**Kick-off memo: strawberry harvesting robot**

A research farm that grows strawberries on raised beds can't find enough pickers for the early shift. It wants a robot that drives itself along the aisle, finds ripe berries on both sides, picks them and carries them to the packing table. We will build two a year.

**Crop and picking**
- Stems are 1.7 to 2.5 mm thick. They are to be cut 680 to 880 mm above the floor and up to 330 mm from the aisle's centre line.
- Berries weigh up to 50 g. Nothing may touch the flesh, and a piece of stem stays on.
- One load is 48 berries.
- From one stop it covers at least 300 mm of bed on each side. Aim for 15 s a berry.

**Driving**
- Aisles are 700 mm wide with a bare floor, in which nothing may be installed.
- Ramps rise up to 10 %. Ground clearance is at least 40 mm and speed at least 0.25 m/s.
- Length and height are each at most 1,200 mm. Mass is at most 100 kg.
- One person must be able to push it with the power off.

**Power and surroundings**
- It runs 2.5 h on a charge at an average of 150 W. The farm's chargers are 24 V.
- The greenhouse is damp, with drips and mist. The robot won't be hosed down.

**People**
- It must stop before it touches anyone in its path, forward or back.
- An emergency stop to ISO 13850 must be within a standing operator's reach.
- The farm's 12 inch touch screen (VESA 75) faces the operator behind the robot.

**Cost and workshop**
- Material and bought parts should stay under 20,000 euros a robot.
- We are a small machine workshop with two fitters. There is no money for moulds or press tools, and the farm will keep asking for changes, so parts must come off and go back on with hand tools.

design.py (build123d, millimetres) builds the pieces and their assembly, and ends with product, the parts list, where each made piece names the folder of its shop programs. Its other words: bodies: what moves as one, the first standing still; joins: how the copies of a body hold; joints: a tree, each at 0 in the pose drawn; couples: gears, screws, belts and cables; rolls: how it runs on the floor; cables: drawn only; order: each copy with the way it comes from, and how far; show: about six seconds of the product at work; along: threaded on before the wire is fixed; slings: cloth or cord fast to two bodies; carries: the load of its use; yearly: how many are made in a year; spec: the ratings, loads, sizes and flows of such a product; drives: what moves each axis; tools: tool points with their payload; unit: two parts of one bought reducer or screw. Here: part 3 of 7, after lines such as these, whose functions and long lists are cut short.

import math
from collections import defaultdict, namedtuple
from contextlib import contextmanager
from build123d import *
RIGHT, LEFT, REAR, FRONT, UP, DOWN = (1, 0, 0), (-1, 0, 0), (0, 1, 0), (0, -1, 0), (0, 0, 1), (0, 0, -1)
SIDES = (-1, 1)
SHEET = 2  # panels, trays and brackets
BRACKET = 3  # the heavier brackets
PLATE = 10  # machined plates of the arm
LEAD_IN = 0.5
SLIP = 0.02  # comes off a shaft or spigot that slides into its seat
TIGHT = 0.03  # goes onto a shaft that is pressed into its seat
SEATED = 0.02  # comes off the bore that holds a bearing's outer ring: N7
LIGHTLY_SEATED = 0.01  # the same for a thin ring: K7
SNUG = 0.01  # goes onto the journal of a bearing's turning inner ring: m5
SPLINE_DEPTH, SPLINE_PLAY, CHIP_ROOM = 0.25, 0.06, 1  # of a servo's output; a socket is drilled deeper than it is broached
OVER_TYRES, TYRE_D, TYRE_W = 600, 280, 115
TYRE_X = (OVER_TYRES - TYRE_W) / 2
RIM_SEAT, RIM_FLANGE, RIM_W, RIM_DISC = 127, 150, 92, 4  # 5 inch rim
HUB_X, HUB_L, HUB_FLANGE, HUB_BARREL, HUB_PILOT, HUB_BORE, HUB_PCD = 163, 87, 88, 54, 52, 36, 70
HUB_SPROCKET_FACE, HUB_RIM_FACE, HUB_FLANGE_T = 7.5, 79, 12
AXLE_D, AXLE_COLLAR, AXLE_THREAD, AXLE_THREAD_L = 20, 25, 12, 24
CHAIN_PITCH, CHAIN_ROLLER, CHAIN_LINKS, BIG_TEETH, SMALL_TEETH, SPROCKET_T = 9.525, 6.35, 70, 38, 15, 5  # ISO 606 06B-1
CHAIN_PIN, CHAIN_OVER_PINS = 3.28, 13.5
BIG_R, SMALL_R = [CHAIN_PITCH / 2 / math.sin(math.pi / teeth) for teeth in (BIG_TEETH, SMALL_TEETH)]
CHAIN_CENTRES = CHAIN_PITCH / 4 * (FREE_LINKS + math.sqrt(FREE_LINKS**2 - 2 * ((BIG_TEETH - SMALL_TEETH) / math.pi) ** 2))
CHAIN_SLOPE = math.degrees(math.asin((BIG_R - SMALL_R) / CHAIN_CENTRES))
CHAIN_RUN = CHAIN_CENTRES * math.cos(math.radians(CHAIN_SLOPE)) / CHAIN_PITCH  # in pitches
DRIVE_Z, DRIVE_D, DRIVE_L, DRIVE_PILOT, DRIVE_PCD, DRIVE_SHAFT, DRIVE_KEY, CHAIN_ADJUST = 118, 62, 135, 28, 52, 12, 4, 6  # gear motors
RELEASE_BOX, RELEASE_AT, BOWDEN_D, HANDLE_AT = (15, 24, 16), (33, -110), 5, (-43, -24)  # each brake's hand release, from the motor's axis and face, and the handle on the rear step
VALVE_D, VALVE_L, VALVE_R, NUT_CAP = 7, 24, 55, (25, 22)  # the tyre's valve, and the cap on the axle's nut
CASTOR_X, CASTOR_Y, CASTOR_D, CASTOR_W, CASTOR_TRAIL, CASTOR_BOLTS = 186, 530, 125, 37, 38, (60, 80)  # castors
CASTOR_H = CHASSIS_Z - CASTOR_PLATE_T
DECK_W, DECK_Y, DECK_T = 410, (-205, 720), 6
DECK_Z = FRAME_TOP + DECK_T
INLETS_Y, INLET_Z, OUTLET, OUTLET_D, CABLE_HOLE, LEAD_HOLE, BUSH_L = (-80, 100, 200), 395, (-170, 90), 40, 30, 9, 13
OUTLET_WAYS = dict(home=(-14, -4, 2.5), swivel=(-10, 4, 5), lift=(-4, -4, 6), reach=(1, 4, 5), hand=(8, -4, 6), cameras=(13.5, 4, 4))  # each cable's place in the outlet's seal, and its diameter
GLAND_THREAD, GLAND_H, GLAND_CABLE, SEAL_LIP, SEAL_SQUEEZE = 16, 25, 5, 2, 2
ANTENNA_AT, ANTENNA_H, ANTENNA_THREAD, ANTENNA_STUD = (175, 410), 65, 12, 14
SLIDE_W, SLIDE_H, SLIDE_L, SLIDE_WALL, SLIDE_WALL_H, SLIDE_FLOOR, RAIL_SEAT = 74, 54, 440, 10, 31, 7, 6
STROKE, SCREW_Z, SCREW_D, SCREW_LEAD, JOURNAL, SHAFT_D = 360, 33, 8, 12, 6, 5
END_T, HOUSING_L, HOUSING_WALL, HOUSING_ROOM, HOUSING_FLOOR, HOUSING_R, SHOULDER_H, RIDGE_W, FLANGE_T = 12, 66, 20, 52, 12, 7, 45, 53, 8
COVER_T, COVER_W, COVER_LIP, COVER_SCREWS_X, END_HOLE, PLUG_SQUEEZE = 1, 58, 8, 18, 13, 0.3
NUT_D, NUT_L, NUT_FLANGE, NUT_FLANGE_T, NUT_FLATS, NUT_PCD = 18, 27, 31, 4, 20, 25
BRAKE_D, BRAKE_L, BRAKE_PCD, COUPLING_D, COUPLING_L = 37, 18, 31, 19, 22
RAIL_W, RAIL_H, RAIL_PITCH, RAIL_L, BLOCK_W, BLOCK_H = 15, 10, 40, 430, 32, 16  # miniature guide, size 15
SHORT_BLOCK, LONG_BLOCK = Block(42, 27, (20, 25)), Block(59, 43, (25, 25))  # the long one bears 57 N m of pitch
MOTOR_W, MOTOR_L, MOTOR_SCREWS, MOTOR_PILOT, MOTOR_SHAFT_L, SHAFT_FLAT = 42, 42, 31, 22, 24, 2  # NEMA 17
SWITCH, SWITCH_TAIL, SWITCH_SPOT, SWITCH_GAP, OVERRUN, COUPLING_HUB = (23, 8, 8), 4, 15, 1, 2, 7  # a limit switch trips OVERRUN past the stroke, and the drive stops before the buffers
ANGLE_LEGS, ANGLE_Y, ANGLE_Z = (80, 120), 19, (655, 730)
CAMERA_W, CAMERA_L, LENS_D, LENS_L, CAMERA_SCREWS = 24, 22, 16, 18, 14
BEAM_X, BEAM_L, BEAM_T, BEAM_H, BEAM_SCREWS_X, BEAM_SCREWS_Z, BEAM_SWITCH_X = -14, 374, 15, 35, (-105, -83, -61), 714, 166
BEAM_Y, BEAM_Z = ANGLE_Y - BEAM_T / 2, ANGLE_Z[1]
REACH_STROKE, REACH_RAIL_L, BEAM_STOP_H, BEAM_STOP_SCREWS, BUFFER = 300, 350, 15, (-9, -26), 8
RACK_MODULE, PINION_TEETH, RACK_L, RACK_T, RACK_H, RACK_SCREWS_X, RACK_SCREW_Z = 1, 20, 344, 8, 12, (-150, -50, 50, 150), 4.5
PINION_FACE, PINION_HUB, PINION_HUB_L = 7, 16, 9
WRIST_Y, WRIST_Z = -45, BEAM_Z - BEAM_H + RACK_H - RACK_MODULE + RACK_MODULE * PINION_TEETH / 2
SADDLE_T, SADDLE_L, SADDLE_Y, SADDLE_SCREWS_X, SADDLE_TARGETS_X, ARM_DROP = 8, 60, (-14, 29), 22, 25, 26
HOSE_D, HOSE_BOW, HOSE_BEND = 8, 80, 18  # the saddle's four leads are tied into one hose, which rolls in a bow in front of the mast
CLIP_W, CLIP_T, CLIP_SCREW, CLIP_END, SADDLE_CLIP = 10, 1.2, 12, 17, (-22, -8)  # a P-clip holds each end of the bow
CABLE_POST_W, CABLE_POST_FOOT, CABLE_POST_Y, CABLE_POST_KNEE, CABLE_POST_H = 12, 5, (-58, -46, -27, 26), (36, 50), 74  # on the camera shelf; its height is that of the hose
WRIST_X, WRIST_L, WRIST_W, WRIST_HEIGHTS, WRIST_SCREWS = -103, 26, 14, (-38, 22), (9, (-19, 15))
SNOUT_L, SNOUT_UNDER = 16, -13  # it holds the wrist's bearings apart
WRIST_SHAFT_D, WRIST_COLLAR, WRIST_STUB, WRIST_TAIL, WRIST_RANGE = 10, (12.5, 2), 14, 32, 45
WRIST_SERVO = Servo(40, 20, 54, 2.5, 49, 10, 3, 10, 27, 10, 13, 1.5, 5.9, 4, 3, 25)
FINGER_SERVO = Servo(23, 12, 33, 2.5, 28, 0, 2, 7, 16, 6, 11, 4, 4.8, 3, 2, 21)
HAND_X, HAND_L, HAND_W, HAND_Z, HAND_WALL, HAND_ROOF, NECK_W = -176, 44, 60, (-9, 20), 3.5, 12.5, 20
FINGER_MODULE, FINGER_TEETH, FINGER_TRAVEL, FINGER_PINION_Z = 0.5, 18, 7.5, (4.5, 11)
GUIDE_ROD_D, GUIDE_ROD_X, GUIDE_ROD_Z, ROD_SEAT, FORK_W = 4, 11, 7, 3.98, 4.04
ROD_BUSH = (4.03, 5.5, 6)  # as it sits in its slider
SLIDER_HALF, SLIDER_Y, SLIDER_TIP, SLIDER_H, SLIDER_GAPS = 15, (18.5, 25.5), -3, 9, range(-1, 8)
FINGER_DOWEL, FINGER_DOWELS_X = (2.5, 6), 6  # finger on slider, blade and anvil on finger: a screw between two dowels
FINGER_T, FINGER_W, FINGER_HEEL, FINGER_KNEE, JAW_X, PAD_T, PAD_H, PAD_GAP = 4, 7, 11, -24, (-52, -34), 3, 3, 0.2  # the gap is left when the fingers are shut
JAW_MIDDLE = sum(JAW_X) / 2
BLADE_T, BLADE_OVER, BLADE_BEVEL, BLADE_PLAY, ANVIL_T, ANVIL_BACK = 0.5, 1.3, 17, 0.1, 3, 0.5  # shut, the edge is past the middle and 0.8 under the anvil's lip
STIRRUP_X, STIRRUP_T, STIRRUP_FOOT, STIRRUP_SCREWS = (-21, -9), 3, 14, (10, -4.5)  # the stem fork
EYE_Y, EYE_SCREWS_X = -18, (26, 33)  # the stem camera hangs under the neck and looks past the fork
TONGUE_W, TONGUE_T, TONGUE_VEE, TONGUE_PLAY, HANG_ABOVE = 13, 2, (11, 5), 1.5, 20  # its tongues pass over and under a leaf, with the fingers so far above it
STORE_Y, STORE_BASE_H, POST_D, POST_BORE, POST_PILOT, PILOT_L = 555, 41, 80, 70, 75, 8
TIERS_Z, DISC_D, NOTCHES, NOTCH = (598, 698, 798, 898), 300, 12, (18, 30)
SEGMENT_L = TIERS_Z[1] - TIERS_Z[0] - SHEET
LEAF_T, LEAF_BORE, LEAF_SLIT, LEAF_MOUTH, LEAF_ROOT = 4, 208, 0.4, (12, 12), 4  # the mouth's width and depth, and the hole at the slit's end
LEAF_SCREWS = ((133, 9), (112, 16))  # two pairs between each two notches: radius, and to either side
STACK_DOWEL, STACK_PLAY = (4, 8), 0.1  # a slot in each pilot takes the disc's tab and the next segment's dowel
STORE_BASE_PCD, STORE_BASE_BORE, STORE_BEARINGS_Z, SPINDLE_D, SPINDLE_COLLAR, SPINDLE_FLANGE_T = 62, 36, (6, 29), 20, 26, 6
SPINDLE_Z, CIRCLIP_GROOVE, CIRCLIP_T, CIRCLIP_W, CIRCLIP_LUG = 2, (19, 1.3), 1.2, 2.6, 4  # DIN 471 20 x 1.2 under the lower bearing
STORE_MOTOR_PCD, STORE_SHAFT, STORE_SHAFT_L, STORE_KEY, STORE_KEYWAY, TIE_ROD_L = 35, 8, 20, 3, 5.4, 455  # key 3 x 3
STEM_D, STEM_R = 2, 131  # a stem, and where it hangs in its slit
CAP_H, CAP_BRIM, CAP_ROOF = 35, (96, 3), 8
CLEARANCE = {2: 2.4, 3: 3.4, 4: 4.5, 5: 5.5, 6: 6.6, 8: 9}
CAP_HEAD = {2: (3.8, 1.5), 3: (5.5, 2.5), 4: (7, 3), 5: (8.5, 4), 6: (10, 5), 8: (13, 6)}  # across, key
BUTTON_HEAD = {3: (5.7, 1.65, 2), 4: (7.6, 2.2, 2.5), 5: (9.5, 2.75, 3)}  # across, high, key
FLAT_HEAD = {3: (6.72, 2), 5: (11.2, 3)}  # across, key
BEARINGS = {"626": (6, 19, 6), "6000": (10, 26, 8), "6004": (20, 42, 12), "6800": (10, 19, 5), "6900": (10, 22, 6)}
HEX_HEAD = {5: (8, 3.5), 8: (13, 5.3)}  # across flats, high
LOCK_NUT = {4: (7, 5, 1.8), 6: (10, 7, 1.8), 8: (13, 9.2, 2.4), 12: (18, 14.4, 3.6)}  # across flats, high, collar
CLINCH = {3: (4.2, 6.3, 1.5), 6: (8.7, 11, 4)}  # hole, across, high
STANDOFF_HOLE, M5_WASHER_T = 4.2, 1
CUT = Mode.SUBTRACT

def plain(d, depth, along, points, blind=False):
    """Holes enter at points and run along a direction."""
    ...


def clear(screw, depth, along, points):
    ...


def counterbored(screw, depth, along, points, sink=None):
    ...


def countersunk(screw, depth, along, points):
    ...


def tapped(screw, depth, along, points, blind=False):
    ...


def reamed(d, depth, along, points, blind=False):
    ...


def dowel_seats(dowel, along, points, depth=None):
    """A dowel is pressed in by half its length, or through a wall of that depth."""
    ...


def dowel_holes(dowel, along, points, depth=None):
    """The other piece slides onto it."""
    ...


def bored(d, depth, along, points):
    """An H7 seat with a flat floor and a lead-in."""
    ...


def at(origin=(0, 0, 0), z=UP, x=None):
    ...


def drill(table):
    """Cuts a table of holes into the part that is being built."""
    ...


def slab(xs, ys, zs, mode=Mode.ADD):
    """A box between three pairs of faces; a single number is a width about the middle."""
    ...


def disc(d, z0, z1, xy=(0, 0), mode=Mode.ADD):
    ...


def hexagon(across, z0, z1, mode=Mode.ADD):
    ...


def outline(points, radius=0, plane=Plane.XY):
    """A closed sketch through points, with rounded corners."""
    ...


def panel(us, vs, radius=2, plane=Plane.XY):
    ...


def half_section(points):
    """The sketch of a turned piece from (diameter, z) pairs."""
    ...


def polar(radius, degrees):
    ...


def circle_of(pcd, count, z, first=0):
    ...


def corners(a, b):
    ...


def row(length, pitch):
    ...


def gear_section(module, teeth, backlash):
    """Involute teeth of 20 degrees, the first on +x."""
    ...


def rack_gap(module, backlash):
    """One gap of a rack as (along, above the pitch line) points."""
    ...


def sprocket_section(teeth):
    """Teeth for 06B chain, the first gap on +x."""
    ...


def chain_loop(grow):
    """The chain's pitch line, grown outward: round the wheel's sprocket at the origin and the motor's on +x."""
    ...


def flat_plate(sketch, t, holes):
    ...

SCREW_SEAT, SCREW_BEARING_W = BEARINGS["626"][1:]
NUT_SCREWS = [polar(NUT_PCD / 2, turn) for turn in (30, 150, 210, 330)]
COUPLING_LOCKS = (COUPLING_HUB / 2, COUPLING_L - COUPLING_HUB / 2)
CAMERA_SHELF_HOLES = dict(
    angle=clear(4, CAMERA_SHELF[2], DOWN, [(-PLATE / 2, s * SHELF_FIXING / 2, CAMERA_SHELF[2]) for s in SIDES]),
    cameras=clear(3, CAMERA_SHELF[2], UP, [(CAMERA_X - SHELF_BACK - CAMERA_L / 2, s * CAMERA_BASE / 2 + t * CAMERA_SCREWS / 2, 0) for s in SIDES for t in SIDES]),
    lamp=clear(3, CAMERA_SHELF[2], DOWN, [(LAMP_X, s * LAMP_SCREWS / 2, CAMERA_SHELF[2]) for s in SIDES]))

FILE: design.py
CABLE_POST_HOLES = dict(shelf=clear(4, CABLE_POST_FOOT, DOWN, [(x, y, CABLE_POST_FOOT) for x, y, _ in CAMERA_SHELF_HOLES["angle"].points]),
                        clip=clear(4, CABLE_POST_Y[1] - CABLE_POST_Y[0], REAR, [(-PLATE / 2, CABLE_POST_Y[0], CABLE_POST_H - CLIP_SCREW)]))


def make_cable_post():
    """Stands under the shelf's two screws and leans out over the saddle's way, so that the hose begins in front of the mast."""
    (face, front, back, heel), (low, high), top = CABLE_POST_Y, CABLE_POST_KNEE, CABLE_POST_H + HOSE_D
    side = [(heel, 0), (heel, CABLE_POST_FOOT), (back, CABLE_POST_FOOT), (back, low), (front, high + 5), (front, top), (face, top), (face, high), (front, low), (front, 0)]
    with BuildPart() as post:
        extrude(outline(side, 2, Plane.YZ.offset(-PLATE / 2)), CABLE_POST_W / 2, both=True)
        drill(CABLE_POST_HOLES)
    return post.part


REACH_BEAM_HOLES = dict(
    angle=counterbored(5, BEAM_T, REAR, [(x - BEAM_X, -BEAM_T / 2, BEAM_SCREWS_Z - BEAM_Z) for x in BEAM_SCREWS_X]),
    rail=tapped(3, 6, DOWN, [(x, 0, 0) for x in row(REACH_RAIL_L, RAIL_PITCH)], True),
    rack=tapped(3, 9, REAR, [(x, -BEAM_T / 2, RACK_SCREW_Z - BEAM_H) for x in RACK_SCREWS_X], True),
    switches=tapped(3, 6, FRONT, [(s * BEAM_SWITCH_X, BEAM_T / 2, -SWITCH[1] / 2) for s in SIDES], True),
    left=tapped(4, 9, RIGHT, [(-BEAM_L / 2, 0, z) for z in BEAM_STOP_SCREWS], True), right=tapped(4, 9, LEFT, [(BEAM_L / 2, 0, z) for z in BEAM_STOP_SCREWS], True))


def make_reach_beam():
    with BuildPart() as beam:
        slab(BEAM_L, BEAM_T, (-BEAM_H, 0))
        drill(REACH_BEAM_HOLES)
    return beam.part


BEAM_STOP_HOLES = dict(beam=clear(4, BRACKET, DOWN, [(0, z, BRACKET) for z in BEAM_STOP_SCREWS]))


def make_beam_stop():
    return flat_plate(panel(BEAM_T, (-BEAM_H, BEAM_STOP_H)), BRACKET, BEAM_STOP_HOLES)


RACK_BACKLASH, RACK_GAPS = 0.06, int(RACK_L / 2 / (math.pi * RACK_MODULE)) - 1
RACK_HOLES = dict(beam=clear(3, RACK_T, REAR, [(x, -RACK_T / 2, RACK_SCREW_Z) for x in RACK_SCREWS_X]))


def make_rack():
    with BuildPart() as rack:
        teeth = [(k * math.pi * RACK_MODULE + x, min(RACK_H, RACK_H - RACK_MODULE + z)) for k in range(-RACK_GAPS, RACK_GAPS + 1) for x, z in rack_gap(RACK_MODULE, RACK_BACKLASH)]
        extrude(outline([(-RACK_L / 2, RACK_H), *teeth, (RACK_L / 2, RACK_H), (RACK_L / 2, 0), (-RACK_L / 2, 0)], plane=Plane.XZ.offset(-RACK_T / 2)), RACK_T)
        drill(RACK_HOLES)
    return rack.part


PINION_TIP, PINION_L = RACK_MODULE * (PINION_TEETH + 2), PINION_HUB_L + PINION_FACE
REACH_PINION_BLANK = [(SHAFT_D, 0), (PINION_HUB, 0), (PINION_HUB, PINION_HUB_L), (PINION_TIP, PINION_HUB_L), (PINION_TIP, PINION_L), (SHAFT_D, PINION_L)]
REACH_PINION_HOLES = dict(lock=tapped(3, (PINION_HUB - SHAFT_D) / 2 + 1, LEFT, [(PINION_HUB / 2, 0, PINION_HUB_L / 2)]))


def make_reach_pinion():
    with BuildPart() as pinion:
        disc(PINION_HUB, 0, PINION_HUB_L)
        extrude(Pos(0, 0, PINION_HUB_L) * gear_section(RACK_MODULE, PINION_TEETH, RACK_BACKLASH), PINION_FACE)
        disc(SHAFT_D, 0, PINION_L, mode=CUT)
        drill(REACH_PINION_HOLES)
    return pinion.part


SADDLE_Z, ARM_Y = BEAM_Z + BLOCK_H, SADDLE_Y[0] - SADDLE_T
SADDLE_HOLES = dict(block=counterbored(3, SADDLE_T, DOWN, [(x, BEAM_Y + y, SADDLE_T) for x, y in corners(*SHORT_BLOCK.screws)]),
                    clip=tapped(4, SADDLE_T, DOWN, [(SADDLE_CLIP[0], SADDLE_CLIP[1] + CLIP_SCREW, SADDLE_T)]),
                    targets=tapped(5, SADDLE_T, DOWN, [(s * SADDLE_TARGETS_X, ANGLE_Y + SWITCH[2] / 2, SADDLE_T) for s in SIDES]),
                    arm=tapped(4, 10, REAR, [(s * SADDLE_SCREWS_X, SADDLE_Y[0], SADDLE_T / 2) for s in SIDES], True))


def make_saddle():
    return flat_plate(panel(SADDLE_L, SADDLE_Y, 0), SADDLE_T, SADDLE_HOLES)


# The arm plate is drawn flat about the motor's axis: x along the beam, y up, z toward the front.
ARM_TOP, ARM_END = SADDLE_Z + SADDLE_T - WRIST_Z, WRIST_X - BEAM_X
ARM_PLATE_HOLES = dict(
    saddle=clear(4, SADDLE_T, DOWN, [(s * SADDLE_SCREWS_X, ARM_TOP - SADDLE_T / 2, SADDLE_T) for s in SIDES]), pilot=bored(MOTOR_PILOT, SADDLE_T, DOWN, [(0, 0, SADDLE_T)]),
    motor=clear(3, SADDLE_T, UP, [(x, y, 0) for x, y in corners(MOTOR_SCREWS, MOTOR_SCREWS)]),
    wrist=counterbored(4, SADDLE_T, UP, [(ARM_END + WRIST_SCREWS[0], z, 0) for z in WRIST_SCREWS[1]], 4))


def make_arm_plate():
    half, low = SADDLE_L / 2, WRIST_HEIGHTS[1]
    points = [(ARM_END, -ARM_DROP), (half, -ARM_DROP), (half, ARM_TOP + 2), (-half, ARM_TOP + 2), (-half - ARM_TOP + low - 2, low), (ARM_END, low)]
    with BuildPart() as plate:
        with BuildSketch() as sketch:
            Polygon(*points, align=None)
            fillet(sketch.vertices().sort_by_distance(points[4])[0], 10)
        extrude(amount=SADDLE_T)
        drill(ARM_PLATE_HOLES)
    return plate.part


def servo_ears(servo):
    """The ear holes as (along the case, across), from the output."""
    middle = servo.length / 2 - servo.axis
    return sorted({(middle + s * servo.pitch / 2, t * servo.across / 2) for s in SIDES for t in SIDES})


def spline_points(servo, play=0):
    """The serration of a servo's output, or with play that of its socket."""
    return [polar((servo.spline + play) / 2 - SPLINE_DEPTH * (k % 2), 180 * k / servo.teeth) for k in range(2 * servo.teeth)]


def spline_root(servo):
    return round(servo.spline - 2 * SPLINE_DEPTH, 1)


WRIST_BEARINGS, WRIST_RELIEF = ("6900", "6800"), 20  # front and rear, and the bore between them
(FRONT_SEAT, FRONT_SEAT_W), (REAR_SEAT, REAR_SEAT_W) = [BEARINGS[name][1:] for name in WRIST_BEARINGS]
WRIST_SIDE = ARM_Y - WRIST_Y
SERVO_SLOT_X, SERVO_SLOT_Z = WRIST_L - WRIST_SERVO.up + WRIST_SERVO.ear_t - 0.5, (WRIST_SERVO.axis - WRIST_SERVO.length - 0.5, WRIST_SERVO.axis + 1)
WRIST_BEARINGS_X = (-SNOUT_L, WRIST_TAIL - SNOUT_L - REAR_SEAT_W)
WRIST_HOUSING_HOLES = dict(
    shaft=plain(16, SNOUT_L + WRIST_L, RIGHT, [(-SNOUT_L, 0, 0)]), relief=plain(WRIST_RELIEF, WRIST_TAIL - REAR_SEAT_W, RIGHT, [(-SNOUT_L, 0, 0)], True),
    front_bearing=bored(FRONT_SEAT - LIGHTLY_SEATED, FRONT_SEAT_W, RIGHT, [(WRIST_BEARINGS_X[0], 0, 0)]), rear_bearing=bored(REAR_SEAT - LIGHTLY_SEATED, REAR_SEAT_W, RIGHT, [(WRIST_BEARINGS_X[1], 0, 0)]),
    servo=tapped(3, 7, LEFT, [(WRIST_L, y, -z) for z, y in servo_ears(WRIST_SERVO)], True),
    arm=tapped(4, 9, FRONT, [(WRIST_SCREWS[0], WRIST_SIDE, z) for z in WRIST_SCREWS[1]], True))


def make_wrist_housing():
    """About the wrist axis, from the root of its snout. Both bearings go in from the front, each against a shoulder; the servo's top lies in the slot at its back."""
    with BuildPart() as housing:
        slab((0, WRIST_L), (-WRIST_W, WRIST_SIDE), WRIST_HEIGHTS)
        slab((-SNOUT_L, 0), (-WRIST_W, WRIST_SIDE), (SNOUT_UNDER, WRIST_HEIGHTS[1]))
        slab((SERVO_SLOT_X, WRIST_L), (-WRIST_W, WRIST_SIDE), SERVO_SLOT_Z, CUT)
        drill(WRIST_HOUSING_HOLES)
    return housing.part


WRIST_SERVO_X = WRIST_X + WRIST_L + WRIST_SERVO.ear_t
WRIST_SPLINE_END = WRIST_SERVO.up + WRIST_SERVO.collar_h + WRIST_SERVO.spline_h - WRIST_SERVO.ear_t - WRIST_L - SNOUT_L  # the shaft's z runs toward the fingers from the snout's end
WRIST_NOSE, WRIST_WEB, WRIST_FLAT, WRIST_FIT = WRIST_COLLAR[1] + WRIST_STUB, 4, 4.5, WRIST_SHAFT_D - SLIP
WRIST_SHAFT = [(spline_root(WRIST_SERVO), -WRIST_TAIL), (WRIST_SHAFT_D - 1, -WRIST_TAIL), (WRIST_FIT, LEAD_IN - WRIST_TAIL), (WRIST_FIT, 0), (WRIST_COLLAR[0], 0), WRIST_COLLAR,
               (WRIST_FIT, WRIST_COLLAR[1]), (WRIST_FIT, WRIST_NOSE - LEAD_IN), (WRIST_SHAFT_D - 1, WRIST_NOSE), (6, WRIST_NOSE), (6, WRIST_SPLINE_END + WRIST_WEB),
               (CLEARANCE[3], WRIST_SPLINE_END + WRIST_WEB), (CLEARANCE[3], WRIST_SPLINE_END + CHIP_ROOM), (spline_root(WRIST_SERVO), WRIST_SPLINE_END + CHIP_ROOM)]


def make_wrist_shaft():
    """It slides into its bearings with retaining compound. Its socket takes the servo's spline and is held by the horn screw; the hand's set screw bears on its flat."""
    with BuildPart() as shaft:
        revolve(half_section(WRIST_SHAFT), Axis.Z)
        extrude(outline(spline_points(WRIST_SERVO, SPLINE_PLAY), plane=Plane.XY.offset(-WRIST_TAIL)), WRIST_TAIL + WRIST_SPLINE_END, mode=CUT)
        slab((WRIST_FLAT, WRIST_SHAFT_D), WRIST_SHAFT_D, (WRIST_COLLAR[1] + 2, WRIST_NOSE), CUT)
    return shaft.part


NECK_END = WRIST_X - SNOUT_L - WRIST_COLLAR[1] - HAND_X
CAMERA_PLATE_HOLES = dict(neck=clear(3, SHEET, UP, [(x, 0, 0) for x in EYE_SCREWS_X]),
                          camera=countersunk(3, SHEET, DOWN, [(NECK_END - CAMERA_L / 2, EYE_Y + s * CAMERA_SCREWS / 2, SHEET) for s in SIDES]))


def make_camera_plate():
    """Hangs the stem camera from the hand, so that it rolls with the fork; the neck's set screw stays free."""
    (near, far), (first, last) = [EYE_Y + s * CAMERA_W / 2 for s in SIDES], [x + s * 5 for x, s in zip(EYE_SCREWS_X, SIDES)]
    return flat_plate(outline([(first, 5), (first, far), (last, near), (NECK_END, near), (NECK_END, far), (last, far), (last, 5)], 2), SHEET, CAMERA_PLATE_HOLES)


HAND_LOCK_X = NECK_END - WRIST_STUB / 2 - 1
HAND_BODY_HOLES = dict(
    shaft=reamed(WRIST_SHAFT_D, WRIST_STUB + 1, LEFT, [(NECK_END, 0, 0)], True), lock=tapped(4, -HAND_Z[0], UP, [(HAND_LOCK_X, 0, HAND_Z[0])]),
    rods=reamed(ROD_SEAT, HAND_WALL, REAR, [(s * GUIDE_ROD_X, -HAND_W / 2, GUIDE_ROD_Z) for s in SIDES]),
    rods_far=reamed(ROD_SEAT, HAND_WALL, FRONT, [(s * GUIDE_ROD_X, HAND_W / 2, GUIDE_ROD_Z) for s in SIDES]),
    camera=tapped(3, 5, UP, [(x, 0, HAND_Z[0]) for x in EYE_SCREWS_X], True),
    fork=tapped(3, HAND_WALL, FRONT, [(s * STIRRUP_SCREWS[0], HAND_W / 2, STIRRUP_SCREWS[1]) for s in SIDES]),
    servo=tapped(2, 5, DOWN, [(x, y, HAND_Z[1]) for x, y in servo_ears(FINGER_SERVO)], True))


HAND_ROOM, HAND_ROOM_R, HAND_MOUTH = HAND_W - 2 * HAND_WALL, 3.5, FINGER_T / 2 + 0.5
SERVO_WINDOW, WINDOW_R = ((-FINGER_SERVO.axis - 0.2, FINGER_SERVO.length - FINGER_SERVO.axis + 0.2), FINGER_SERVO.width + 5), 2.5

def make_hand_body():
    """Open underneath for the sliders; the servo stands on its roof."""
    with BuildPart() as body:
        slab(HAND_L, HAND_W, HAND_Z)
        slab((0, NECK_END), NECK_W, HAND_Z)
        fillet([edge for edge in body.edges().filter_by(Axis.Z) if abs(edge.center().X - HAND_L / 2) < 0.1 and abs(edge.center().Y) < NECK_W], 6)
        extrude(panel(HAND_L - 2 * HAND_WALL, HAND_ROOM, HAND_ROOM_R, Plane.XY.offset(HAND_Z[0])), HAND_ROOF - HAND_Z[0], mode=CUT)
        slab((-HAND_L, 0), HAND_ROOM, (HAND_Z[0], HAND_MOUTH), CUT)
        extrude(panel(*SERVO_WINDOW, WINDOW_R, Plane.XY.offset(HAND_ROOF)), HAND_Z[1], mode=CUT)
        drill(HAND_BODY_HOLES)
    return body.part


FINGER_PITCH_R, FINGER_BACKLASH, SLIDER_MIDDLE = FINGER_MODULE * FINGER_TEETH / 2, 0.04, sum(SLIDER_Y) / 2
SLIDER_HOLES = dict(
    bushes=reamed(ROD_BUSH[1], SLIDER_Y[1] - SLIDER_TIP, FRONT, [(GUIDE_ROD_X, SLIDER_Y[1], GUIDE_ROD_Z)]),
    finger=tapped(3, SLIDER_H, UP, [(0, SLIDER_MIDDLE, FINGER_T / 2)]),
    dowels=dowel_holes(FINGER_DOWEL, UP, [(s * FINGER_DOWELS_X, SLIDER_MIDDLE, FINGER_T / 2) for s in SIDES]))


FORK_X, FORK_Z, FORK_R = (-SLIDER_HALF - 4, 2.5 - GUIDE_ROD_X), (GUIDE_ROD_Z - FORK_W / 2, GUIDE_ROD_Z + FORK_W / 2), 2


def slider_outline(tip=SLIDER_TIP):
    face = FINGER_PITCH_R - FINGER_MODULE
    points = [(face, tip), (SLIDER_HALF, tip), (SLIDER_HALF, SLIDER_Y[1]), (-SLIDER_HALF, SLIDER_Y[1]), (-SLIDER_HALF, SLIDER_Y[0]), (face, SLIDER_Y[0])]
    with BuildSketch(Plane.XY.offset(FINGER_T / 2)) as sketch:
        Polygon(*points, align=None)
        fillet(sketch.vertices().sort_by_distance(points[-1])[0], 3.5)
    return sketch.sketch


def make_slider():
    """Its arm is a rack and runs on one rod, with a dry bush at each end; its fork rides on the other and keeps it level. Drawn open."""
    with BuildPart() as slider:
        extrude(slider_outline(), SLIDER_H)
        with BuildSketch(Plane.XY.offset(FINGER_T / 2)):
            with Locations(*[(FINGER_PITCH_R, k * math.pi * FINGER_MODULE) for k in SLIDER_GAPS]):
                Polygon(*[(-h, y) for y, h in rack_gap(FINGER_MODULE, FINGER_BACKLASH)], align=None)
        extrude(amount=SLIDER_H, mode=CUT)
        extrude(panel(FORK_X, FORK_Z, FORK_R, Plane.XZ), -SLIDER_Y[1], mode=CUT)
        drill(SLIDER_HOLES)
    return slider.part


FINGER_SERVO_Z = HAND_Z[1] + FINGER_SERVO.ear_t
FINGER_PINION_L, FINGER_PINION_TIP = FINGER_PINION_Z[1] - FINGER_PINION_Z[0], FINGER_MODULE * (FINGER_TEETH + 2)
FINGER_SOCKET = FINGER_SERVO_Z - FINGER_SERVO.up - FINGER_SERVO.collar_h - FINGER_SERVO.spline_h - FINGER_PINION_Z[0]
FINGER_PINION_BORE = [(spline_root(FINGER_SERVO), FINGER_PINION_L), (spline_root(FINGER_SERVO), FINGER_SOCKET - CHIP_ROOM), (CLEARANCE[2], FINGER_SOCKET - CHIP_ROOM), (CLEARANCE[2], 0)]
FINGER_PINION_BLANK = [(FINGER_PINION_TIP, 0), (FINGER_PINION_TIP, FINGER_PINION_L), *FINGER_PINION_BORE]


def make_finger_pinion():
    with BuildPart() as pinion:
        extrude(gear_section(FINGER_MODULE, FINGER_TEETH, FINGER_BACKLASH), FINGER_PINION_L)
        revolve(half_section([(0, 0), (0, FINGER_PINION_L), *FINGER_PINION_BORE]), Axis.Z, mode=CUT)
        extrude(outline(spline_points(FINGER_SERVO, SPLINE_PLAY), plane=Plane.XY.offset(FINGER_SOCKET)), FINGER_PINION_L, mode=CUT)
    return pinion.part


JAW_Y = FINGER_TRAVEL + PAD_T + PAD_GAP / 2
JAW_SCREW, JAW_DOWELS = (JAW_MIDDLE, JAW_Y + FINGER_W / 2), [(JAW_MIDDLE + s * FINGER_DOWELS_X, JAW_Y + FINGER_W / 2) for s in SIDES]
FINGER_HOLES = dict(
    slider=clear(3, FINGER_T, UP, [(0, SLIDER_MIDDLE, -FINGER_T / 2)]), jaw=tapped(2, FINGER_T, DOWN, [(*JAW_SCREW, FINGER_T / 2)]),
    heel_dowels=dowel_seats(FINGER_DOWEL, DOWN, [(s * FINGER_DOWELS_X, SLIDER_MIDDLE, FINGER_T / 2) for s in SIDES], FINGER_T),
    jaw_dowels=dowel_seats(FINGER_DOWEL, DOWN, [(x, y, FINGER_T / 2) for x, y in JAW_DOWELS], FINGER_T))


def make_finger():
    """The same plate, turned over, is the other finger."""
    points = [(FINGER_HEEL, SLIDER_Y[0]), (FINGER_HEEL, SLIDER_Y[1]), (FINGER_KNEE - 2, SLIDER_Y[1]), (JAW_X[1], JAW_Y + FINGER_W), (JAW_X[0] - 2, JAW_Y + FINGER_W),
              (JAW_X[0] - 2, JAW_Y), (JAW_X[1] + 2, JAW_Y), (FINGER_KNEE, SLIDER_Y[0])]
    return flat_plate(outline(points, 1.5, Plane.XY.offset(-FINGER_T / 2)), FINGER_T, FINGER_HOLES)


def make_finger_pad():
    with BuildPart() as pad:
        extrude(panel(JAW_X, PAD_H, 0.5), PAD_T)
    return pad.part


def jaw_holes(side, t):
    return dict(finger=clear(2, t, DOWN, [(JAW_SCREW[0], side * JAW_SCREW[1], t)]), dowels=dowel_holes(FINGER_DOWEL, DOWN, [(x, side * y, t) for x, y in JAW_DOWELS], t))


BLADE_EDGE, BLADE_HOLES = FINGER_TRAVEL - BLADE_OVER, jaw_holes(1, BLADE_T)
ANVIL_EDGE, ANVIL_RELIEF, ANVIL_HOLES = -FINGER_TRAVEL - ANVIL_BACK, BLADE_T + BLADE_PLAY, jaw_holes(-1, ANVIL_T)


def blade_blank():
    return flat_plate(panel(JAW_X, (BLADE_EDGE, JAW_Y + FINGER_W), 0), BLADE_T, BLADE_HOLES)


def make_blade():
    """Lies above the pads, so that the cut stalk stays gripped. Its bevel is on top: each cut presses it down, and the bevel leads it in under the anvil's lip, with twice the room that the guides' play takes."""
    with BuildPart() as blade:
        add(blade_blank())
        run = BLADE_T / math.tan(math.radians(BLADE_BEVEL))
        extrude(outline([(BLADE_EDGE, 0), (BLADE_EDGE + run, BLADE_T), (BLADE_EDGE, BLADE_T)], plane=Plane.YZ), JAW_X[0], mode=CUT)
    return blade.part


def anvil_blank():
    return flat_plate(panel(JAW_X, (-JAW_Y - FINGER_W, ANVIL_EDGE), 1), ANVIL_T, ANVIL_HOLES)


def make_anvil():
    """Its lip backs the stem just above the blade; it is soft, so that it can't blunt the edge."""
    with BuildPart() as anvil:
        add(anvil_blank())
        slab(JAW_X, (-JAW_Y, ANVIL_EDGE), (0, ANVIL_RELIEF), CUT)
    return anvil.part


STIRRUP_HALF, TONGUES_Z = HAND_W / 2 + STIRRUP_T, (-HANG_ABOVE - LEAF_T - TONGUE_PLAY - TONGUE_T, TONGUE_PLAY - HANG_ABOVE)
STEM_FORK_HOLES = dict(hand=clear(3, STIRRUP_T, FRONT, [(s * STIRRUP_SCREWS[0], STIRRUP_HALF, STIRRUP_SCREWS[1]) for s in SIDES]))


def make_stem_fork():
    """Hangs from the wall that is far from the camera. Its two notched tongues run into a disc's notch and push the stem into the slit, from just above and below the leaf."""
    low, high, apex = TONGUES_Z[0], TONGUES_Z[1] + TONGUE_T, JAW_MIDDLE + STEM_D / 2
    web = [(STIRRUP_HALF, HAND_Z[0]), (STIRRUP_HALF, HAND_Z[0] - STIRRUP_T), (STIRRUP_FOOT, low), (-TONGUE_W / 2, low), (-TONGUE_W / 2, high), (STIRRUP_FOOT, high), (HAND_ROOM / 2, HAND_Z[0])]
    tongue = [(STIRRUP_X[0], TONGUE_W / 2), (apex - TONGUE_VEE[1], TONGUE_W / 2), (apex - TONGUE_VEE[1], TONGUE_VEE[0] / 2)]
    with BuildPart() as fork:
        extrude(outline(web, plane=Plane.YZ.offset(STIRRUP_X[0])), STIRRUP_X[1] - STIRRUP_X[0])
        slab((STIRRUP_X[0], STIRRUP_SCREWS[0] + 5), (HAND_W / 2, STIRRUP_HALF), (HAND_Z[0], 0))
        for z in TONGUES_Z:
            extrude(outline([*tongue, (apex, 0), *[(x, -y) for x, y in tongue[::-1]]], plane=Plane.XY.offset(z)), TONGUE_T)
        drill(STEM_FORK_HOLES)
    return fork.part


# ---------------------------------------------------------------- Fruit store: heights from the deck

STORE_SEAT, STORE_SHOULDER = BEARINGS["6004"][1] - SEATED, STORE_BEARINGS_Z[0] + BEARINGS["6004"][2]
STORE_BASE = [(STORE_SEAT + 1, 0), (POST_D, 0), (POST_D, STORE_BASE_H - LEAD_IN), (POST_D - 1, STORE_BASE_H), (STORE_SEAT + 1, STORE_BASE_H), (STORE_SEAT, STORE_BASE_H - LEAD_IN),
              (STORE_SEAT, STORE_BEARINGS_Z[1]), (STORE_BASE_BORE, STORE_BEARINGS_Z[1]), (STORE_BASE_BORE, STORE_SHOULDER), (STORE_SEAT, STORE_SHOULDER), (STORE_SEAT, LEAD_IN)]
STORE_BASE_HOLES = dict(deck=tapped(5, 12, UP, circle_of(STORE_BASE_PCD, 4, 0), True))


def make_store_base():
    """A bearing goes in from each end, against the shoulder between them."""
    with BuildPart() as base:
        revolve(half_section(STORE_BASE), Axis.Z)
        drill(STORE_BASE_HOLES)
    return base.part


SPINDLE_TOP, GROOVE_Z = TIERS_Z[0] - SEGMENT_L - DECK_Z, (STORE_BEARINGS_Z[0] - CIRCLIP_GROOVE[1], STORE_BEARINGS_Z[0])
SPINDLE_UNDER, PILOT_D, ROD_THREAD, KEYWAY_END = SPINDLE_TOP - SPINDLE_FLANGE_T, POST_PILOT - 0.1, 18, STORE_SHAFT_L - DECK_T + 2
STACK_SLOT_X, STACK_SLOT_W, STACK_SLOT_R = (POST_D / 2 - STACK_DOWEL[1] - 3, POST_D / 2 + 3), STACK_DOWEL[0] + STACK_PLAY, 2
STORE_SPINDLE = [(0, SPINDLE_Z), (SPINDLE_D - 1, SPINDLE_Z), (SPINDLE_D + SNUG, SPINDLE_Z + LEAD_IN), (SPINDLE_D + SNUG, GROOVE_Z[0]), *[(CIRCLIP_GROOVE[0], z) for z in GROOVE_Z],
                 (SPINDLE_D + SNUG, GROOVE_Z[1]), (SPINDLE_D + SNUG, STORE_BASE_H), (SPINDLE_COLLAR, STORE_BASE_H), (SPINDLE_COLLAR, SPINDLE_UNDER),
                 (POST_D, SPINDLE_UNDER), (POST_D, SPINDLE_TOP), (PILOT_D, SPINDLE_TOP), (PILOT_D, SPINDLE_TOP + PILOT_L - LEAD_IN), (PILOT_D - 1, SPINDLE_TOP + PILOT_L), (0, SPINDLE_TOP + PILOT_L)]
STORE_SPINDLE_HOLES = dict(motor=reamed(STORE_SHAFT, 17, UP, [(0, 0, SPINDLE_Z)], True), rod=tapped(8, ROD_THREAD + 2, DOWN, [(0, 0, SPINDLE_TOP + PILOT_L)], True),
                           run_out=plain(4, (SPINDLE_D - STORE_SHAFT) / 2 + 1, LEFT, [((SPINDLE_D + SNUG) / 2, 0, KEYWAY_END + 1)]))


def stack_slot(z):
    """Cuts the slot in a pilot that starts at z."""
    extrude(panel(STACK_SLOT_X, STACK_SLOT_W, STACK_SLOT_R, Plane.XY.offset(z)), SHEET + PILOT_L, mode=CUT)


def make_store_spindle():
    """Slides onto the gear motor's keyed shaft; the keyway runs out into a cross hole. Its collar and a circlip hold it in its bearings both ways."""
    with BuildPart() as spindle:
        revolve(half_section(STORE_SPINDLE), Axis.Z)
        drill(STORE_SPINDLE_HOLES)
        slab((0, STORE_KEYWAY), STORE_KEY, (0, KEYWAY_END), CUT)
        stack_slot(SPINDLE_TOP)
    return spindle.part


SOCKET = [(POST_BORE, PILOT_L + 1), (POST_PILOT, PILOT_L + 1), (POST_PILOT, LEAD_IN), (POST_PILOT + 1, 0), (POST_D, 0)]
POST_SEGMENT = [*SOCKET, (POST_D, SEGMENT_L), (PILOT_D, SEGMENT_L), (PILOT_D, SEGMENT_L + SHEET + PILOT_L - LEAD_IN), (PILOT_D - 1, SEGMENT_L + SHEET + PILOT_L), (POST_BORE, SEGMENT_L + SHEET + PILOT_L)]
STORE_CAP = [(CLEARANCE[8], CAP_H - CAP_ROOF), (POST_BORE, CAP_H - CAP_ROOF), *SOCKET, (POST_D, CAP_H - CAP_BRIM[1]), (CAP_BRIM[0], CAP_H - CAP_BRIM[1]), (CAP_BRIM[0], CAP_H - LEAD_IN),
             (CAP_BRIM[0] - 1, CAP_H), (CLEARANCE[8], CAP_H)]


POST_SEGMENT_HOLES = dict(dowel=dowel_seats(STACK_DOWEL, LEFT, [(POST_D / 2, 0, PILOT_L / 2 + LEAD_IN)], (POST_D - POST_PILOT) / 2 + 0.5))


def make_post_segment():
    """Its pilot passes through a disc into the next segment, and both fit one way only; the tie rod draws the stack together."""
    with BuildPart() as segment:
        revolve(half_section(POST_SEGMENT), Axis.Z)
        stack_slot(SEGMENT_L)
        drill(POST_SEGMENT_HOLES)
    return segment.part


def make_store_cap():
    with BuildPart() as cap:
        revolve(half_section(STORE_CAP), Axis.Z)
    return cap.part


LEAF_POSTS = [tuple(Vector(r, s * aside).rotate(Axis.Z, (k + 0.5) * 360 / NOTCHES))[:2] for k in range(NOTCHES) for r, aside in LEAF_SCREWS for s in SIDES]
STORE_DISC_HOLES = dict(leaves=clear(3, SHEET, DOWN, [(x, y, SHEET) for x, y in LEAF_POSTS]))
LEAF_RING_HOLES = dict(posts=plain(STANDOFF_HOLE + 0.2, LEAF_T, UP, [(x, y, 0) for x, y in LEAF_POSTS]))
LEAF_BACKING_HOLES = dict(posts=plain(STANDOFF_HOLE, SHEET, UP, [(x, y, 0) for x, y in LEAF_POSTS]))


def notched_disc(bore):
    with BuildSketch() as sketch:
        Circle(DISC_D / 2)
        with PolarLocations(DISC_D / 2, NOTCHES):
            RectangleRounded(2 * NOTCH[1], NOTCH[0], 2, mode=CUT)
        fillet([corner for corner in sketch.vertices() if Vector(corner).length > DISC_D / 2 - 1], 3)
        Circle(bore / 2, mode=CUT)
    return sketch.sketch


def make_store_disc():
    """The tab in its bore lies in the pilot's slot."""
    with BuildPart() as tier:
        extrude(notched_disc(POST_PILOT + 0.2), SHEET)
        slab((POST_BORE / 2 - 1, POST_D / 2), STACK_DOWEL[0] - STACK_PLAY, (0, SHEET))
        drill(STORE_DISC_HOLES)
    return tier.part


def make_leaf_ring():
    """Silicone of 50 Shore A. In each notch it is slit into two leaves, which a stem presses aside and which pinch it with 3 to 5 N."""
    rim, root = DISC_D / 2, DISC_D / 2 - NOTCH[1] + LEAF_ROOT / 2
    half = [(rim, LEAF_MOUTH[0] / 2), (rim - LEAF_MOUTH[1], LEAF_SLIT / 2), (root, LEAF_SLIT / 2)]
    with BuildPart() as ring:
        with BuildSketch():
            Circle(rim)
            Circle(LEAF_BORE / 2, mode=CUT)
            with PolarLocations(0, NOTCHES):
                Polygon(*[(x, -y) for x, y in half[::-1]], *half, align=None, mode=CUT)
            with PolarLocations(root, NOTCHES):
                Circle(LEAF_ROOT / 2, mode=CUT)
        extrude(amount=LEAF_T)
        drill(LEAF_RING_HOLES)
    return ring.part


def make_leaf_backing():
    """Hangs under the disc on standoffs and carries the leaves up to the edge of each notch."""
    return flat_plate(notched_disc(LEAF_BORE), SHEET, LEAF_BACKING_HOLES)


# ---------------------------------------------------------------- Bought parts, to their catalogue sizes

def screw_body(d, length, head, socket_floor, key):
    """head: its outline from the shank upward, as (diameter, z)."""
    tip = 0.12 * d
    with BuildPart() as screw:
        revolve(half_section([(0, -length), (d - 2 * tip, -length), (d, tip - length), *head, (0, head[-1][1])]), Axis.Z)
        hexagon(key, socket_floor, head[-1][1], CUT)
    return screw.part


def make_cap_screw(d, length):
    across, key = CAP_HEAD[d]
    return screw_body(d, length, [(d, 0), (across, 0), (across, 0.9 * d), (0.91 * across, d)], 0.45 * d, key)


def make_button_screw(d, length):
    across, high, key = BUTTON_HEAD[d]
    return screw_body(d, length, [(d, 0), (across, 0), (across, 0.15 * high), (0.85 * across, 0.55 * high), (1.25 * key, high)], 0.3 * high, key)


def make_flat_screw(d, length):
    across, key = FLAT_HEAD[d]
    return screw_body(d, length, [(d, (d - across) / 2), (across, 0)], -0.45 * d, key)


def make_set_screw(d, length):
    return screw_body(d, length, [(d, 0)], -0.4 * d, d / 2)


def make_hex_bolt(d, length):
    with BuildPart() as bolt:
        disc(d, -length, 0)
        hexagon(HEX_HEAD[d][0], 0, HEX_HEAD[d][1])
    return bolt.part


def hex_nut(d, across, high, collar=0):
    with BuildPart() as nut:
        hexagon(across, 0, high - collar)
        disc(across - 1, 0, high)
        disc(d, 0, high, mode=CUT)
    return nut.part


def make_lock_nut(d):
    return hex_nut(d, *LOCK_NUT[d])


def ring(inside, outside, high):
    with BuildPart() as part:
        disc(outside, 0, high)
        disc(inside, 0, high, mode=CUT)
    return part.part


def pin(d, z0, z1):
    with BuildPart() as part:
        disc(d, z0, z1)
    return part.part


def make_dowel(d, length):
    with BuildPart() as dowel:
        disc(d, 0, length)
        chamfer(dowel.edges().filter_by(GeomType.CIRCLE), d / 10)
    return dowel.part


def make_inner_ring(name):
    bore, outside, width = BEARINGS[name]
    return ring(bore, bore + 0.32 * (outside - bore), width)


def make_outer_ring(name):
    bore, outside, width = BEARINGS[name]
    return ring(bore + 0.32 * (outside - bore) + 0.4, outside, width)


def make_slot_nut(d):
    """Its shoulders bear under the lips at z = 0; the slot runs along x."""
    half = [(2.9, 0.8), (2.9, 0), (4.5, 0), (4.5, -2), (2.8, -3.7)]
    with BuildPart() as nut:
        extrude(outline(half + [(-y, z) for y, z in half[::-1]], plane=Plane.YZ), 5, both=True)
        disc(d, -4, 1, mode=CUT)
    return nut.part


def make_clinch_nut(d):
    hole, across, high = CLINCH[d]
    with BuildPart() as nut:
        disc(across, 0, high)
        disc(hole, -0.9, 0)
        disc(d, -1, high, mode=CUT)
    return nut.part


def make_grommet(hole, t):
    bore, lip = 0.8 * hole, hole + 4
    with BuildPart() as grommet:
        revolve(half_section([(bore, -1.5), (lip, -1.5), (lip, 0), (hole, 0), (hole, t), (lip, t), (lip, t + 1.5), (bore, t + 1.5)]), Axis.Z)
    return grommet.part


def make_outlet_seal():
    """It is pressed into the deck between its two lips, and grips each cable in a hole of its own."""
    with BuildPart() as seal:
        disc(OUTLET_D + SEAL_SQUEEZE, 0, DECK_T)
        for z in (-SEAL_LIP, DECK_T):
            disc(OUTLET_D + 2 * SEAL_LIP, z, z + SEAL_LIP)
        for x, y, d in OUTLET_WAYS.values():
            disc(d, -SEAL_LIP, DECK_T + SEAL_LIP, (x, y), CUT)
    return seal.part


def make_circlip():
    """It sits on the groove's floor; the gap between its lugs faces -y."""
    inner = CIRCLIP_GROOVE[0] / 2
    with BuildPart() as clip:
        with BuildSketch():
            with Locations((0, 0.2 * CIRCLIP_W)):
                Circle(inner + 0.8 * CIRCLIP_W)
            with Locations((0, -inner - CIRCLIP_LUG)):
                Rectangle(3 * CIRCLIP_LUG, 2 * CIRCLIP_LUG, align=(Align.CENTER, Align.MIN))
            Circle(inner + CIRCLIP_LUG, mode=Mode.INTERSECT)
            Circle(inner, mode=CUT)
            Rectangle(CIRCLIP_LUG, 2 * inner, align=(Align.CENTER, Align.MAX), mode=CUT)
            with Locations(*[(s * CIRCLIP_LUG, -inner - 1.3) for s in SIDES]):
                Circle(1, mode=CUT)
        extrude(amount=CIRCLIP_T)
    return clip.part


CLIP_LOOP_Z = HOSE_D / 2 + CLIP_T
P_CLIP_HOLES = dict(legs=clear(4, 2 * CLIP_T, DOWN, [(CLIP_SCREW, 0, 2 * CLIP_T)]))


def make_p_clip():
    """Its loop runs along y; it is drawn with its legs screwed together."""
    with BuildPart() as clip:
        with BuildSketch(Plane.XZ):
            Rectangle(CLIP_END, 2 * CLIP_T, align=(Align.MIN, Align.MIN))
            with Locations((0, CLIP_LOOP_Z)):
                Circle(CLIP_LOOP_Z)
                Circle(HOSE_D / 2, mode=CUT)
        extrude(amount=CLIP_W / 2, both=True)
        drill(P_CLIP_HOLES)
    return clip.part


def make_end_plug():
    with BuildPart() as plug:
        revolve(half_section([(0, -3.5), (END_HOLE - 1, -3.5), (END_HOLE + PLUG_SQUEEZE, -3), (END_HOLE + PLUG_SQUEEZE, 0), (END_HOLE + 5, 0), (END_HOLE + 4, 1.5), (0, 2)]), Axis.Z)
    return plug.part


def make_gland():
    """Its hexagon seats on z = 0; it is drawn tightened on its cable."""
    with BuildPart() as gland:
        revolve(half_section([(0, -8), (GLAND_THREAD, -8), (GLAND_THREAD, 7), (20, 7), (20, GLAND_H - 5), (14, GLAND_H), (0, GLAND_H)]), Axis.Z)
        hexagon(19, 0, 4)
        hexagon(19, 7, 15)
        disc(GLAND_CABLE, -8, GLAND_H, mode=CUT)
    return gland.part


def make_antenna():
    with BuildPart() as antenna:
        revolve(half_section([(0, -ANTENNA_STUD), (ANTENNA_THREAD, -ANTENNA_STUD), (ANTENNA_THREAD, 0), (24, 0), (24, 4), (8, 10), (6, 14), (5, ANTENNA_H - 1), (3, ANTENNA_H), (0, ANTENNA_H)]), Axis.Z)
    return antenna.part


def make_nut_cap():
    """It is pushed over the nut's flats."""
    with BuildPart() as cap:
        disc(NUT_CAP[0], 0, NUT_CAP[1])
        fillet(cap.edges().sort_by(Axis.Z)[-1], 4)
        hexagon(LOCK_NUT[AXLE_THREAD][0] - 2 * TIGHT, 0, NUT_CAP[1] - 3, CUT)
    return cap.part


def make_tyre():
    """Ribbed, with notched shoulders; about z."""
    half, crown, bead = TYRE_W / 2, TYRE_D / 2, RIM_W / 2 - 2
    with BuildPart() as tyre:
        with BuildSketch(Plane.XZ):
            with BuildLine():
                Polyline((RIM_SEAT / 2, 0), (RIM_SEAT / 2, bead), (RIM_FLANGE / 2, bead))
                ThreePointArc((RIM_FLANGE / 2, bead), (crown - 35, half), (crown - 9, half - 12))
                ThreePointArc((crown - 9, half - 12), (crown - 2.3, half / 2 - 4), (crown, 0))
                mirror(about=Plane.XZ)
            make_face()
            with Locations(*[(crown + 2 - z * z / 230, z) for z in range(-35, 36, 14)]):
                Rectangle(13, 3, mode=CUT)
        revolve(axis=Axis.Z)
        with Locations((0, 0, half - 9), (0, 0, 9 - half)):
            with PolarLocations(crown - 7, 24):
                Box(16, 4, 18, mode=CUT)
    return tyre.part


RIM_FACE = HUB_X + HUB_RIM_FACE - TYRE_X
RIM_HOLES = dict(hub=clear(8, RIM_DISC, DOWN, circle_of(HUB_PCD, 4, RIM_FACE + RIM_DISC, 45)))


def make_rim():
    """Two pressed halves, back to back, with the tube's valve."""
    half, well = RIM_W / 2, RIM_SEAT - 4
    side = lambda s, face: [(RIM_SEAT, s * (half - 2)), (RIM_FLANGE, s * (half - 2)), (RIM_FLANGE, s * half), (well + 4, s * half), (well, s * (half - 3)), (well, face + s * 6), (well - 12, face), (HUB_PILOT + 0.4, face)]
    with BuildPart() as rim:
        revolve(half_section(side(1, RIM_FACE + RIM_DISC) + side(-1, RIM_FACE)[::-1]), Axis.Z)
        with PolarLocations(HUB_PCD / 2 + 13, 4):
            Cylinder(4.5, 3 * RIM_DISC, mode=CUT)
        disc(VALVE_D, RIM_FACE, RIM_FACE + RIM_DISC + VALVE_L, polar(VALVE_R, 45))
        drill(RIM_HOLES)
    return rim.part


DRIVE_MOTOR_HOLES = dict(face=tapped(5, 10, DOWN, circle_of(DRIVE_PCD, 4, 0, 45)))
DRIVE_SHAFT_L, SPROCKET_HUB, SPROCKET_HUB_L = 36, 32, 15


def make_drive_motor():
    """Gearbox, motor, brake and encoder cap, one behind the other."""
    steps = [(DRIVE_PILOT, 2), (DRIVE_PILOT, 0), (DRIVE_D, 0), (DRIVE_D, -48), (57, -48), (57, -98), (60, -98), (60, -122), (50, -122), (50, 2 - DRIVE_L), (46, -DRIVE_L), (0, -DRIVE_L)]
    with BuildPart() as motor:
        revolve(half_section([(0, -10), (DRIVE_SHAFT + 0.1, -10), (DRIVE_SHAFT + 0.1, 2), *steps]), Axis.Z)
        with Locations((RELEASE_AT[0], 0, RELEASE_AT[1])):
            Box(*RELEASE_BOX)
        drill(DRIVE_MOTOR_HOLES)
    return motor.part


KEY_TOP = DRIVE_SHAFT / 2 + 1.5


def make_drive_shaft():
    """With its 4 x 4 key."""
    with BuildPart() as shaft:
        disc(DRIVE_SHAFT, -9.9, DRIVE_SHAFT_L)
        slab((0, KEY_TOP), DRIVE_KEY, (10, DRIVE_SHAFT_L - 4))
    return shaft.part


MOTOR_SPROCKET_HOLES = dict(lock=tapped(5, SPROCKET_HUB / 2 - KEY_TOP, LEFT, [(SPROCKET_HUB / 2, 0, -SPROCKET_HUB_L / 2 - SPROCKET_T / 2)]))


def make_motor_sprocket():
    with BuildPart() as sprocket:
        extrude(sprocket_section(SMALL_TEETH), SPROCKET_T / 2, both=True)
        disc(SPROCKET_HUB, -SPROCKET_HUB_L - SPROCKET_T / 2, 0)
        disc(DRIVE_SHAFT, -30, 30, mode=CUT)
        slab((0, KEY_TOP + 0.3), DRIVE_KEY, 60, CUT)
        drill(MOTOR_SPROCKET_HOLES)
    return sprocket.part


def chain_pins():
    """Round the wheel's sprocket at the origin and the motor's on +x."""
    wrap, top = SMALL_TEETH * (0.5 - CHAIN_SLOPE / 180), 90 - CHAIN_SLOPE
    small, along = Vector(CHAIN_CENTRES, 0), lambda turn: Vector(polar(CHAIN_PITCH, turn))
    for k in range(CHAIN_LINKS):
        if k < CHAIN_RUN:
            yield Vector(polar(BIG_R, top)) + along(-CHAIN_SLOPE) * k
        elif k < CHAIN_RUN + wrap:
            yield small + Vector(polar(SMALL_R, top - (k - CHAIN_RUN) * 360 / SMALL_TEETH))
        elif k < 2 * CHAIN_RUN + wrap:
            yield small + Vector(polar(SMALL_R, -top)) + along(180 + CHAIN_SLOPE) * (k - CHAIN_RUN - wrap)
        else:
            yield Vector(polar(BIG_R, top + (CHAIN_LINKS - k) * 360 / BIG_TEETH))


def make_roller_chain():
    """Straight side plates, the rollers between them, and the pins' ends."""
    band = chain_loop(4.1) - chain_loop(-4.1)
    with BuildPart() as chain:
        for s in SIDES:
            extrude(Pos(0, 0, s * 2.86) * band, 2.5, dir=(0, 0, s))
        with Locations(*chain_pins()):
            Cylinder(CHAIN_ROLLER / 2, 6)
            Cylinder(CHAIN_PIN / 2, CHAIN_OVER_PINS)
    return chain.part


CASTOR_AXLE_Z, CASTOR_RACE = CASTOR_D / 2 - CASTOR_H, 64
CASTOR_TOP_HOLES = dict(bolts=clear(8, 3, UP, [(x, y, -3) for x, y in corners(*CASTOR_BOLTS)]))


def make_castor_top():
    with BuildPart() as top:
        extrude(panel(85, 100, 8), -3)
        disc(CASTOR_RACE, -9, -3)
        disc(16, -20, -9)
        disc(24, -22, -19.1)
        drill(CASTOR_TOP_HOLES)
    return top.part


def make_castor_fork():
    """It trails toward +y."""
    inside = CASTOR_W / 2 + 3.5
    leg = [(-26, -16), (30, -16), (CASTOR_TRAIL + 13, CASTOR_AXLE_Z - 13), (CASTOR_TRAIL - 13, CASTOR_AXLE_Z - 13)]
    with BuildPart() as fork:
        disc(CASTOR_RACE + 2, -19, -9.1)
        for s in SIDES:
            extrude(outline(leg, 5, Plane.YZ.offset(s * inside)), s * 3)
        with Locations(at((0, CASTOR_TRAIL, CASTOR_AXLE_Z), RIGHT)):
            Cylinder(5, 2 * inside + 16)
        disc(16.1, -20, -9, mode=CUT)
    return fork.part


def castor_turning(points):
    with BuildPart() as part:
        revolve(half_section(points + [(d, -z) for d, z in points[::-1]]), Axis.Z)
    return part.part


def make_castor_rim():
    return castor_turning([(10.1, CASTOR_W / 2 + 3), (24, CASTOR_W / 2 + 3), (28, 4), (66, 4), (74, CASTOR_W / 2 - 2), (80, CASTOR_W / 2 - 2)])


def make_castor_tyre():
    with BuildPart() as tyre:
        with BuildSketch(Plane.XZ) as section:
            add(panel((40, CASTOR_D / 2), CASTOR_W, 0))
            fillet(section.vertices().group_by(Axis.X)[-1], 13)
        revolve(axis=Axis.Z)
    return tyre.part


def rail_section(play):
    w, waist, h = RAIL_W / 2 + play, RAIL_W / 2 - 1.2 + play, RAIL_H
    half = [(w, -play), (w, 0.45 * h), (waist, 0.58 * h), (waist, 0.68 * h), (w, 0.8 * h), (w, h + play)]
    return outline(half + [(-x, z) for x, z in half[::-1]], plane=Plane.XZ)


def rail_holes(length):
    return dict(screws=counterbored(3, RAIL_H, DOWN, [(0, y, RAIL_H) for y in row(length, RAIL_PITCH)], 4.5))


def make_rail(length):
    """Along y, its middle at the origin."""
    with BuildPart() as rail:
        extrude(rail_section(0), length / 2, both=True)
        drill(rail_holes(length))
    return rail.part


def block_holes(size):
    return dict(top=tapped(3, 4, DOWN, [(x, y, BLOCK_H) for y, x in corners(*size.screws)]))


def make_rail_block(size):
    with BuildPart() as block:
        slab(BLOCK_W, size.steel, (4, BLOCK_H))
        slab(BLOCK_W - 1, size.length, (4, BLOCK_H - 0.6))
        extrude(rail_section(0.05), size.length, both=True, mode=CUT)
        drill(block_holes(size))
    return block.part


SCREW_FIXED_L, SCREW_END = 2 * SCREW_BEARING_W, HOUSING_L + FLANGE_T - MOTOR_SHAFT_L - 1


def make_ball_screw():
    """Its fixed shoulder lies on z = 0, the thread below; the drive end has a flat."""
    with BuildPart() as screw:
        disc(SCREW_D, -SLIDE_L - 1, 0)
        disc(JOURNAL + SNUG / 2, -SLIDE_L - 1 - SCREW_BEARING_W, -SLIDE_L)  # k5
        disc(JOURNAL, 0, HOUSING_WALL)
        disc(SHAFT_D, 0, SCREW_END)
        slab((SHAFT_FLAT, SHAFT_D), SHAFT_D, (HOUSING_WALL, SCREW_END), CUT)
    return screw.part


BALL_NUT_HOLES = dict(flange=clear(3, NUT_FLANGE_T, UP, [(x, y, -NUT_FLANGE_T) for x, y in NUT_SCREWS]))


def make_ball_nut():
    with BuildPart() as nut:
        disc(NUT_FLANGE, -NUT_FLANGE_T, 0)
        slab(NUT_FLANGE, NUT_FLATS, 3 * NUT_FLANGE_T, Mode.INTERSECT)
        disc(NUT_D - SLIP, 0, NUT_L - NUT_FLANGE_T)
        disc(SCREW_D, -NUT_L, NUT_L, mode=CUT)
        drill(BALL_NUT_HOLES)
    return nut.part


def make_screw_lock_nut():
    with BuildPart() as nut:
        disc(9.5, 0, 2)
        hexagon(10, 2, 7)
        disc(JOURNAL, 0, 7, mode=CUT)
    return nut.part


BRAKE_HOLES = dict(screws=counterbored(3, BRAKE_L, DOWN, circle_of(BRAKE_PCD, 3, BRAKE_L, 270), 4))


def make_brake():
    with BuildPart() as brake:
        disc(BRAKE_D, 0, BRAKE_L)
        disc(10.2, 0, BRAKE_L, mode=CUT)
        disc(24.2, 1.9, 5.1, mode=CUT)
        drill(BRAKE_HOLES)
    return brake.part


def make_brake_disc():
    """Its hub has a D bore."""
    with BuildPart() as rotor:
        disc(24, 2, 5)
        disc(10, 0.5, 12)
        disc(SHAFT_D + SLIP, 0, 12, mode=CUT)
        slab((SHAFT_FLAT + SLIP, 3), SHAFT_D, (0.5, 12))
    return rotor.part


COUPLING_HOLES = dict(locks=tapped(3, COUPLING_D / 2, LEFT, [(COUPLING_D / 2, 0, z) for z in COUPLING_LOCKS]))


def make_coupling():
    with BuildPart() as coupling:
        disc(COUPLING_D, 0, COUPLING_HUB)
        disc(COUPLING_D - 3, 0, COUPLING_L)
        disc(COUPLING_D, COUPLING_L - COUPLING_HUB, COUPLING_L)
        disc(SHAFT_D + SLIP, 0, COUPLING_L, mode=CUT)
        drill(COUPLING_HOLES)
    return coupling.part
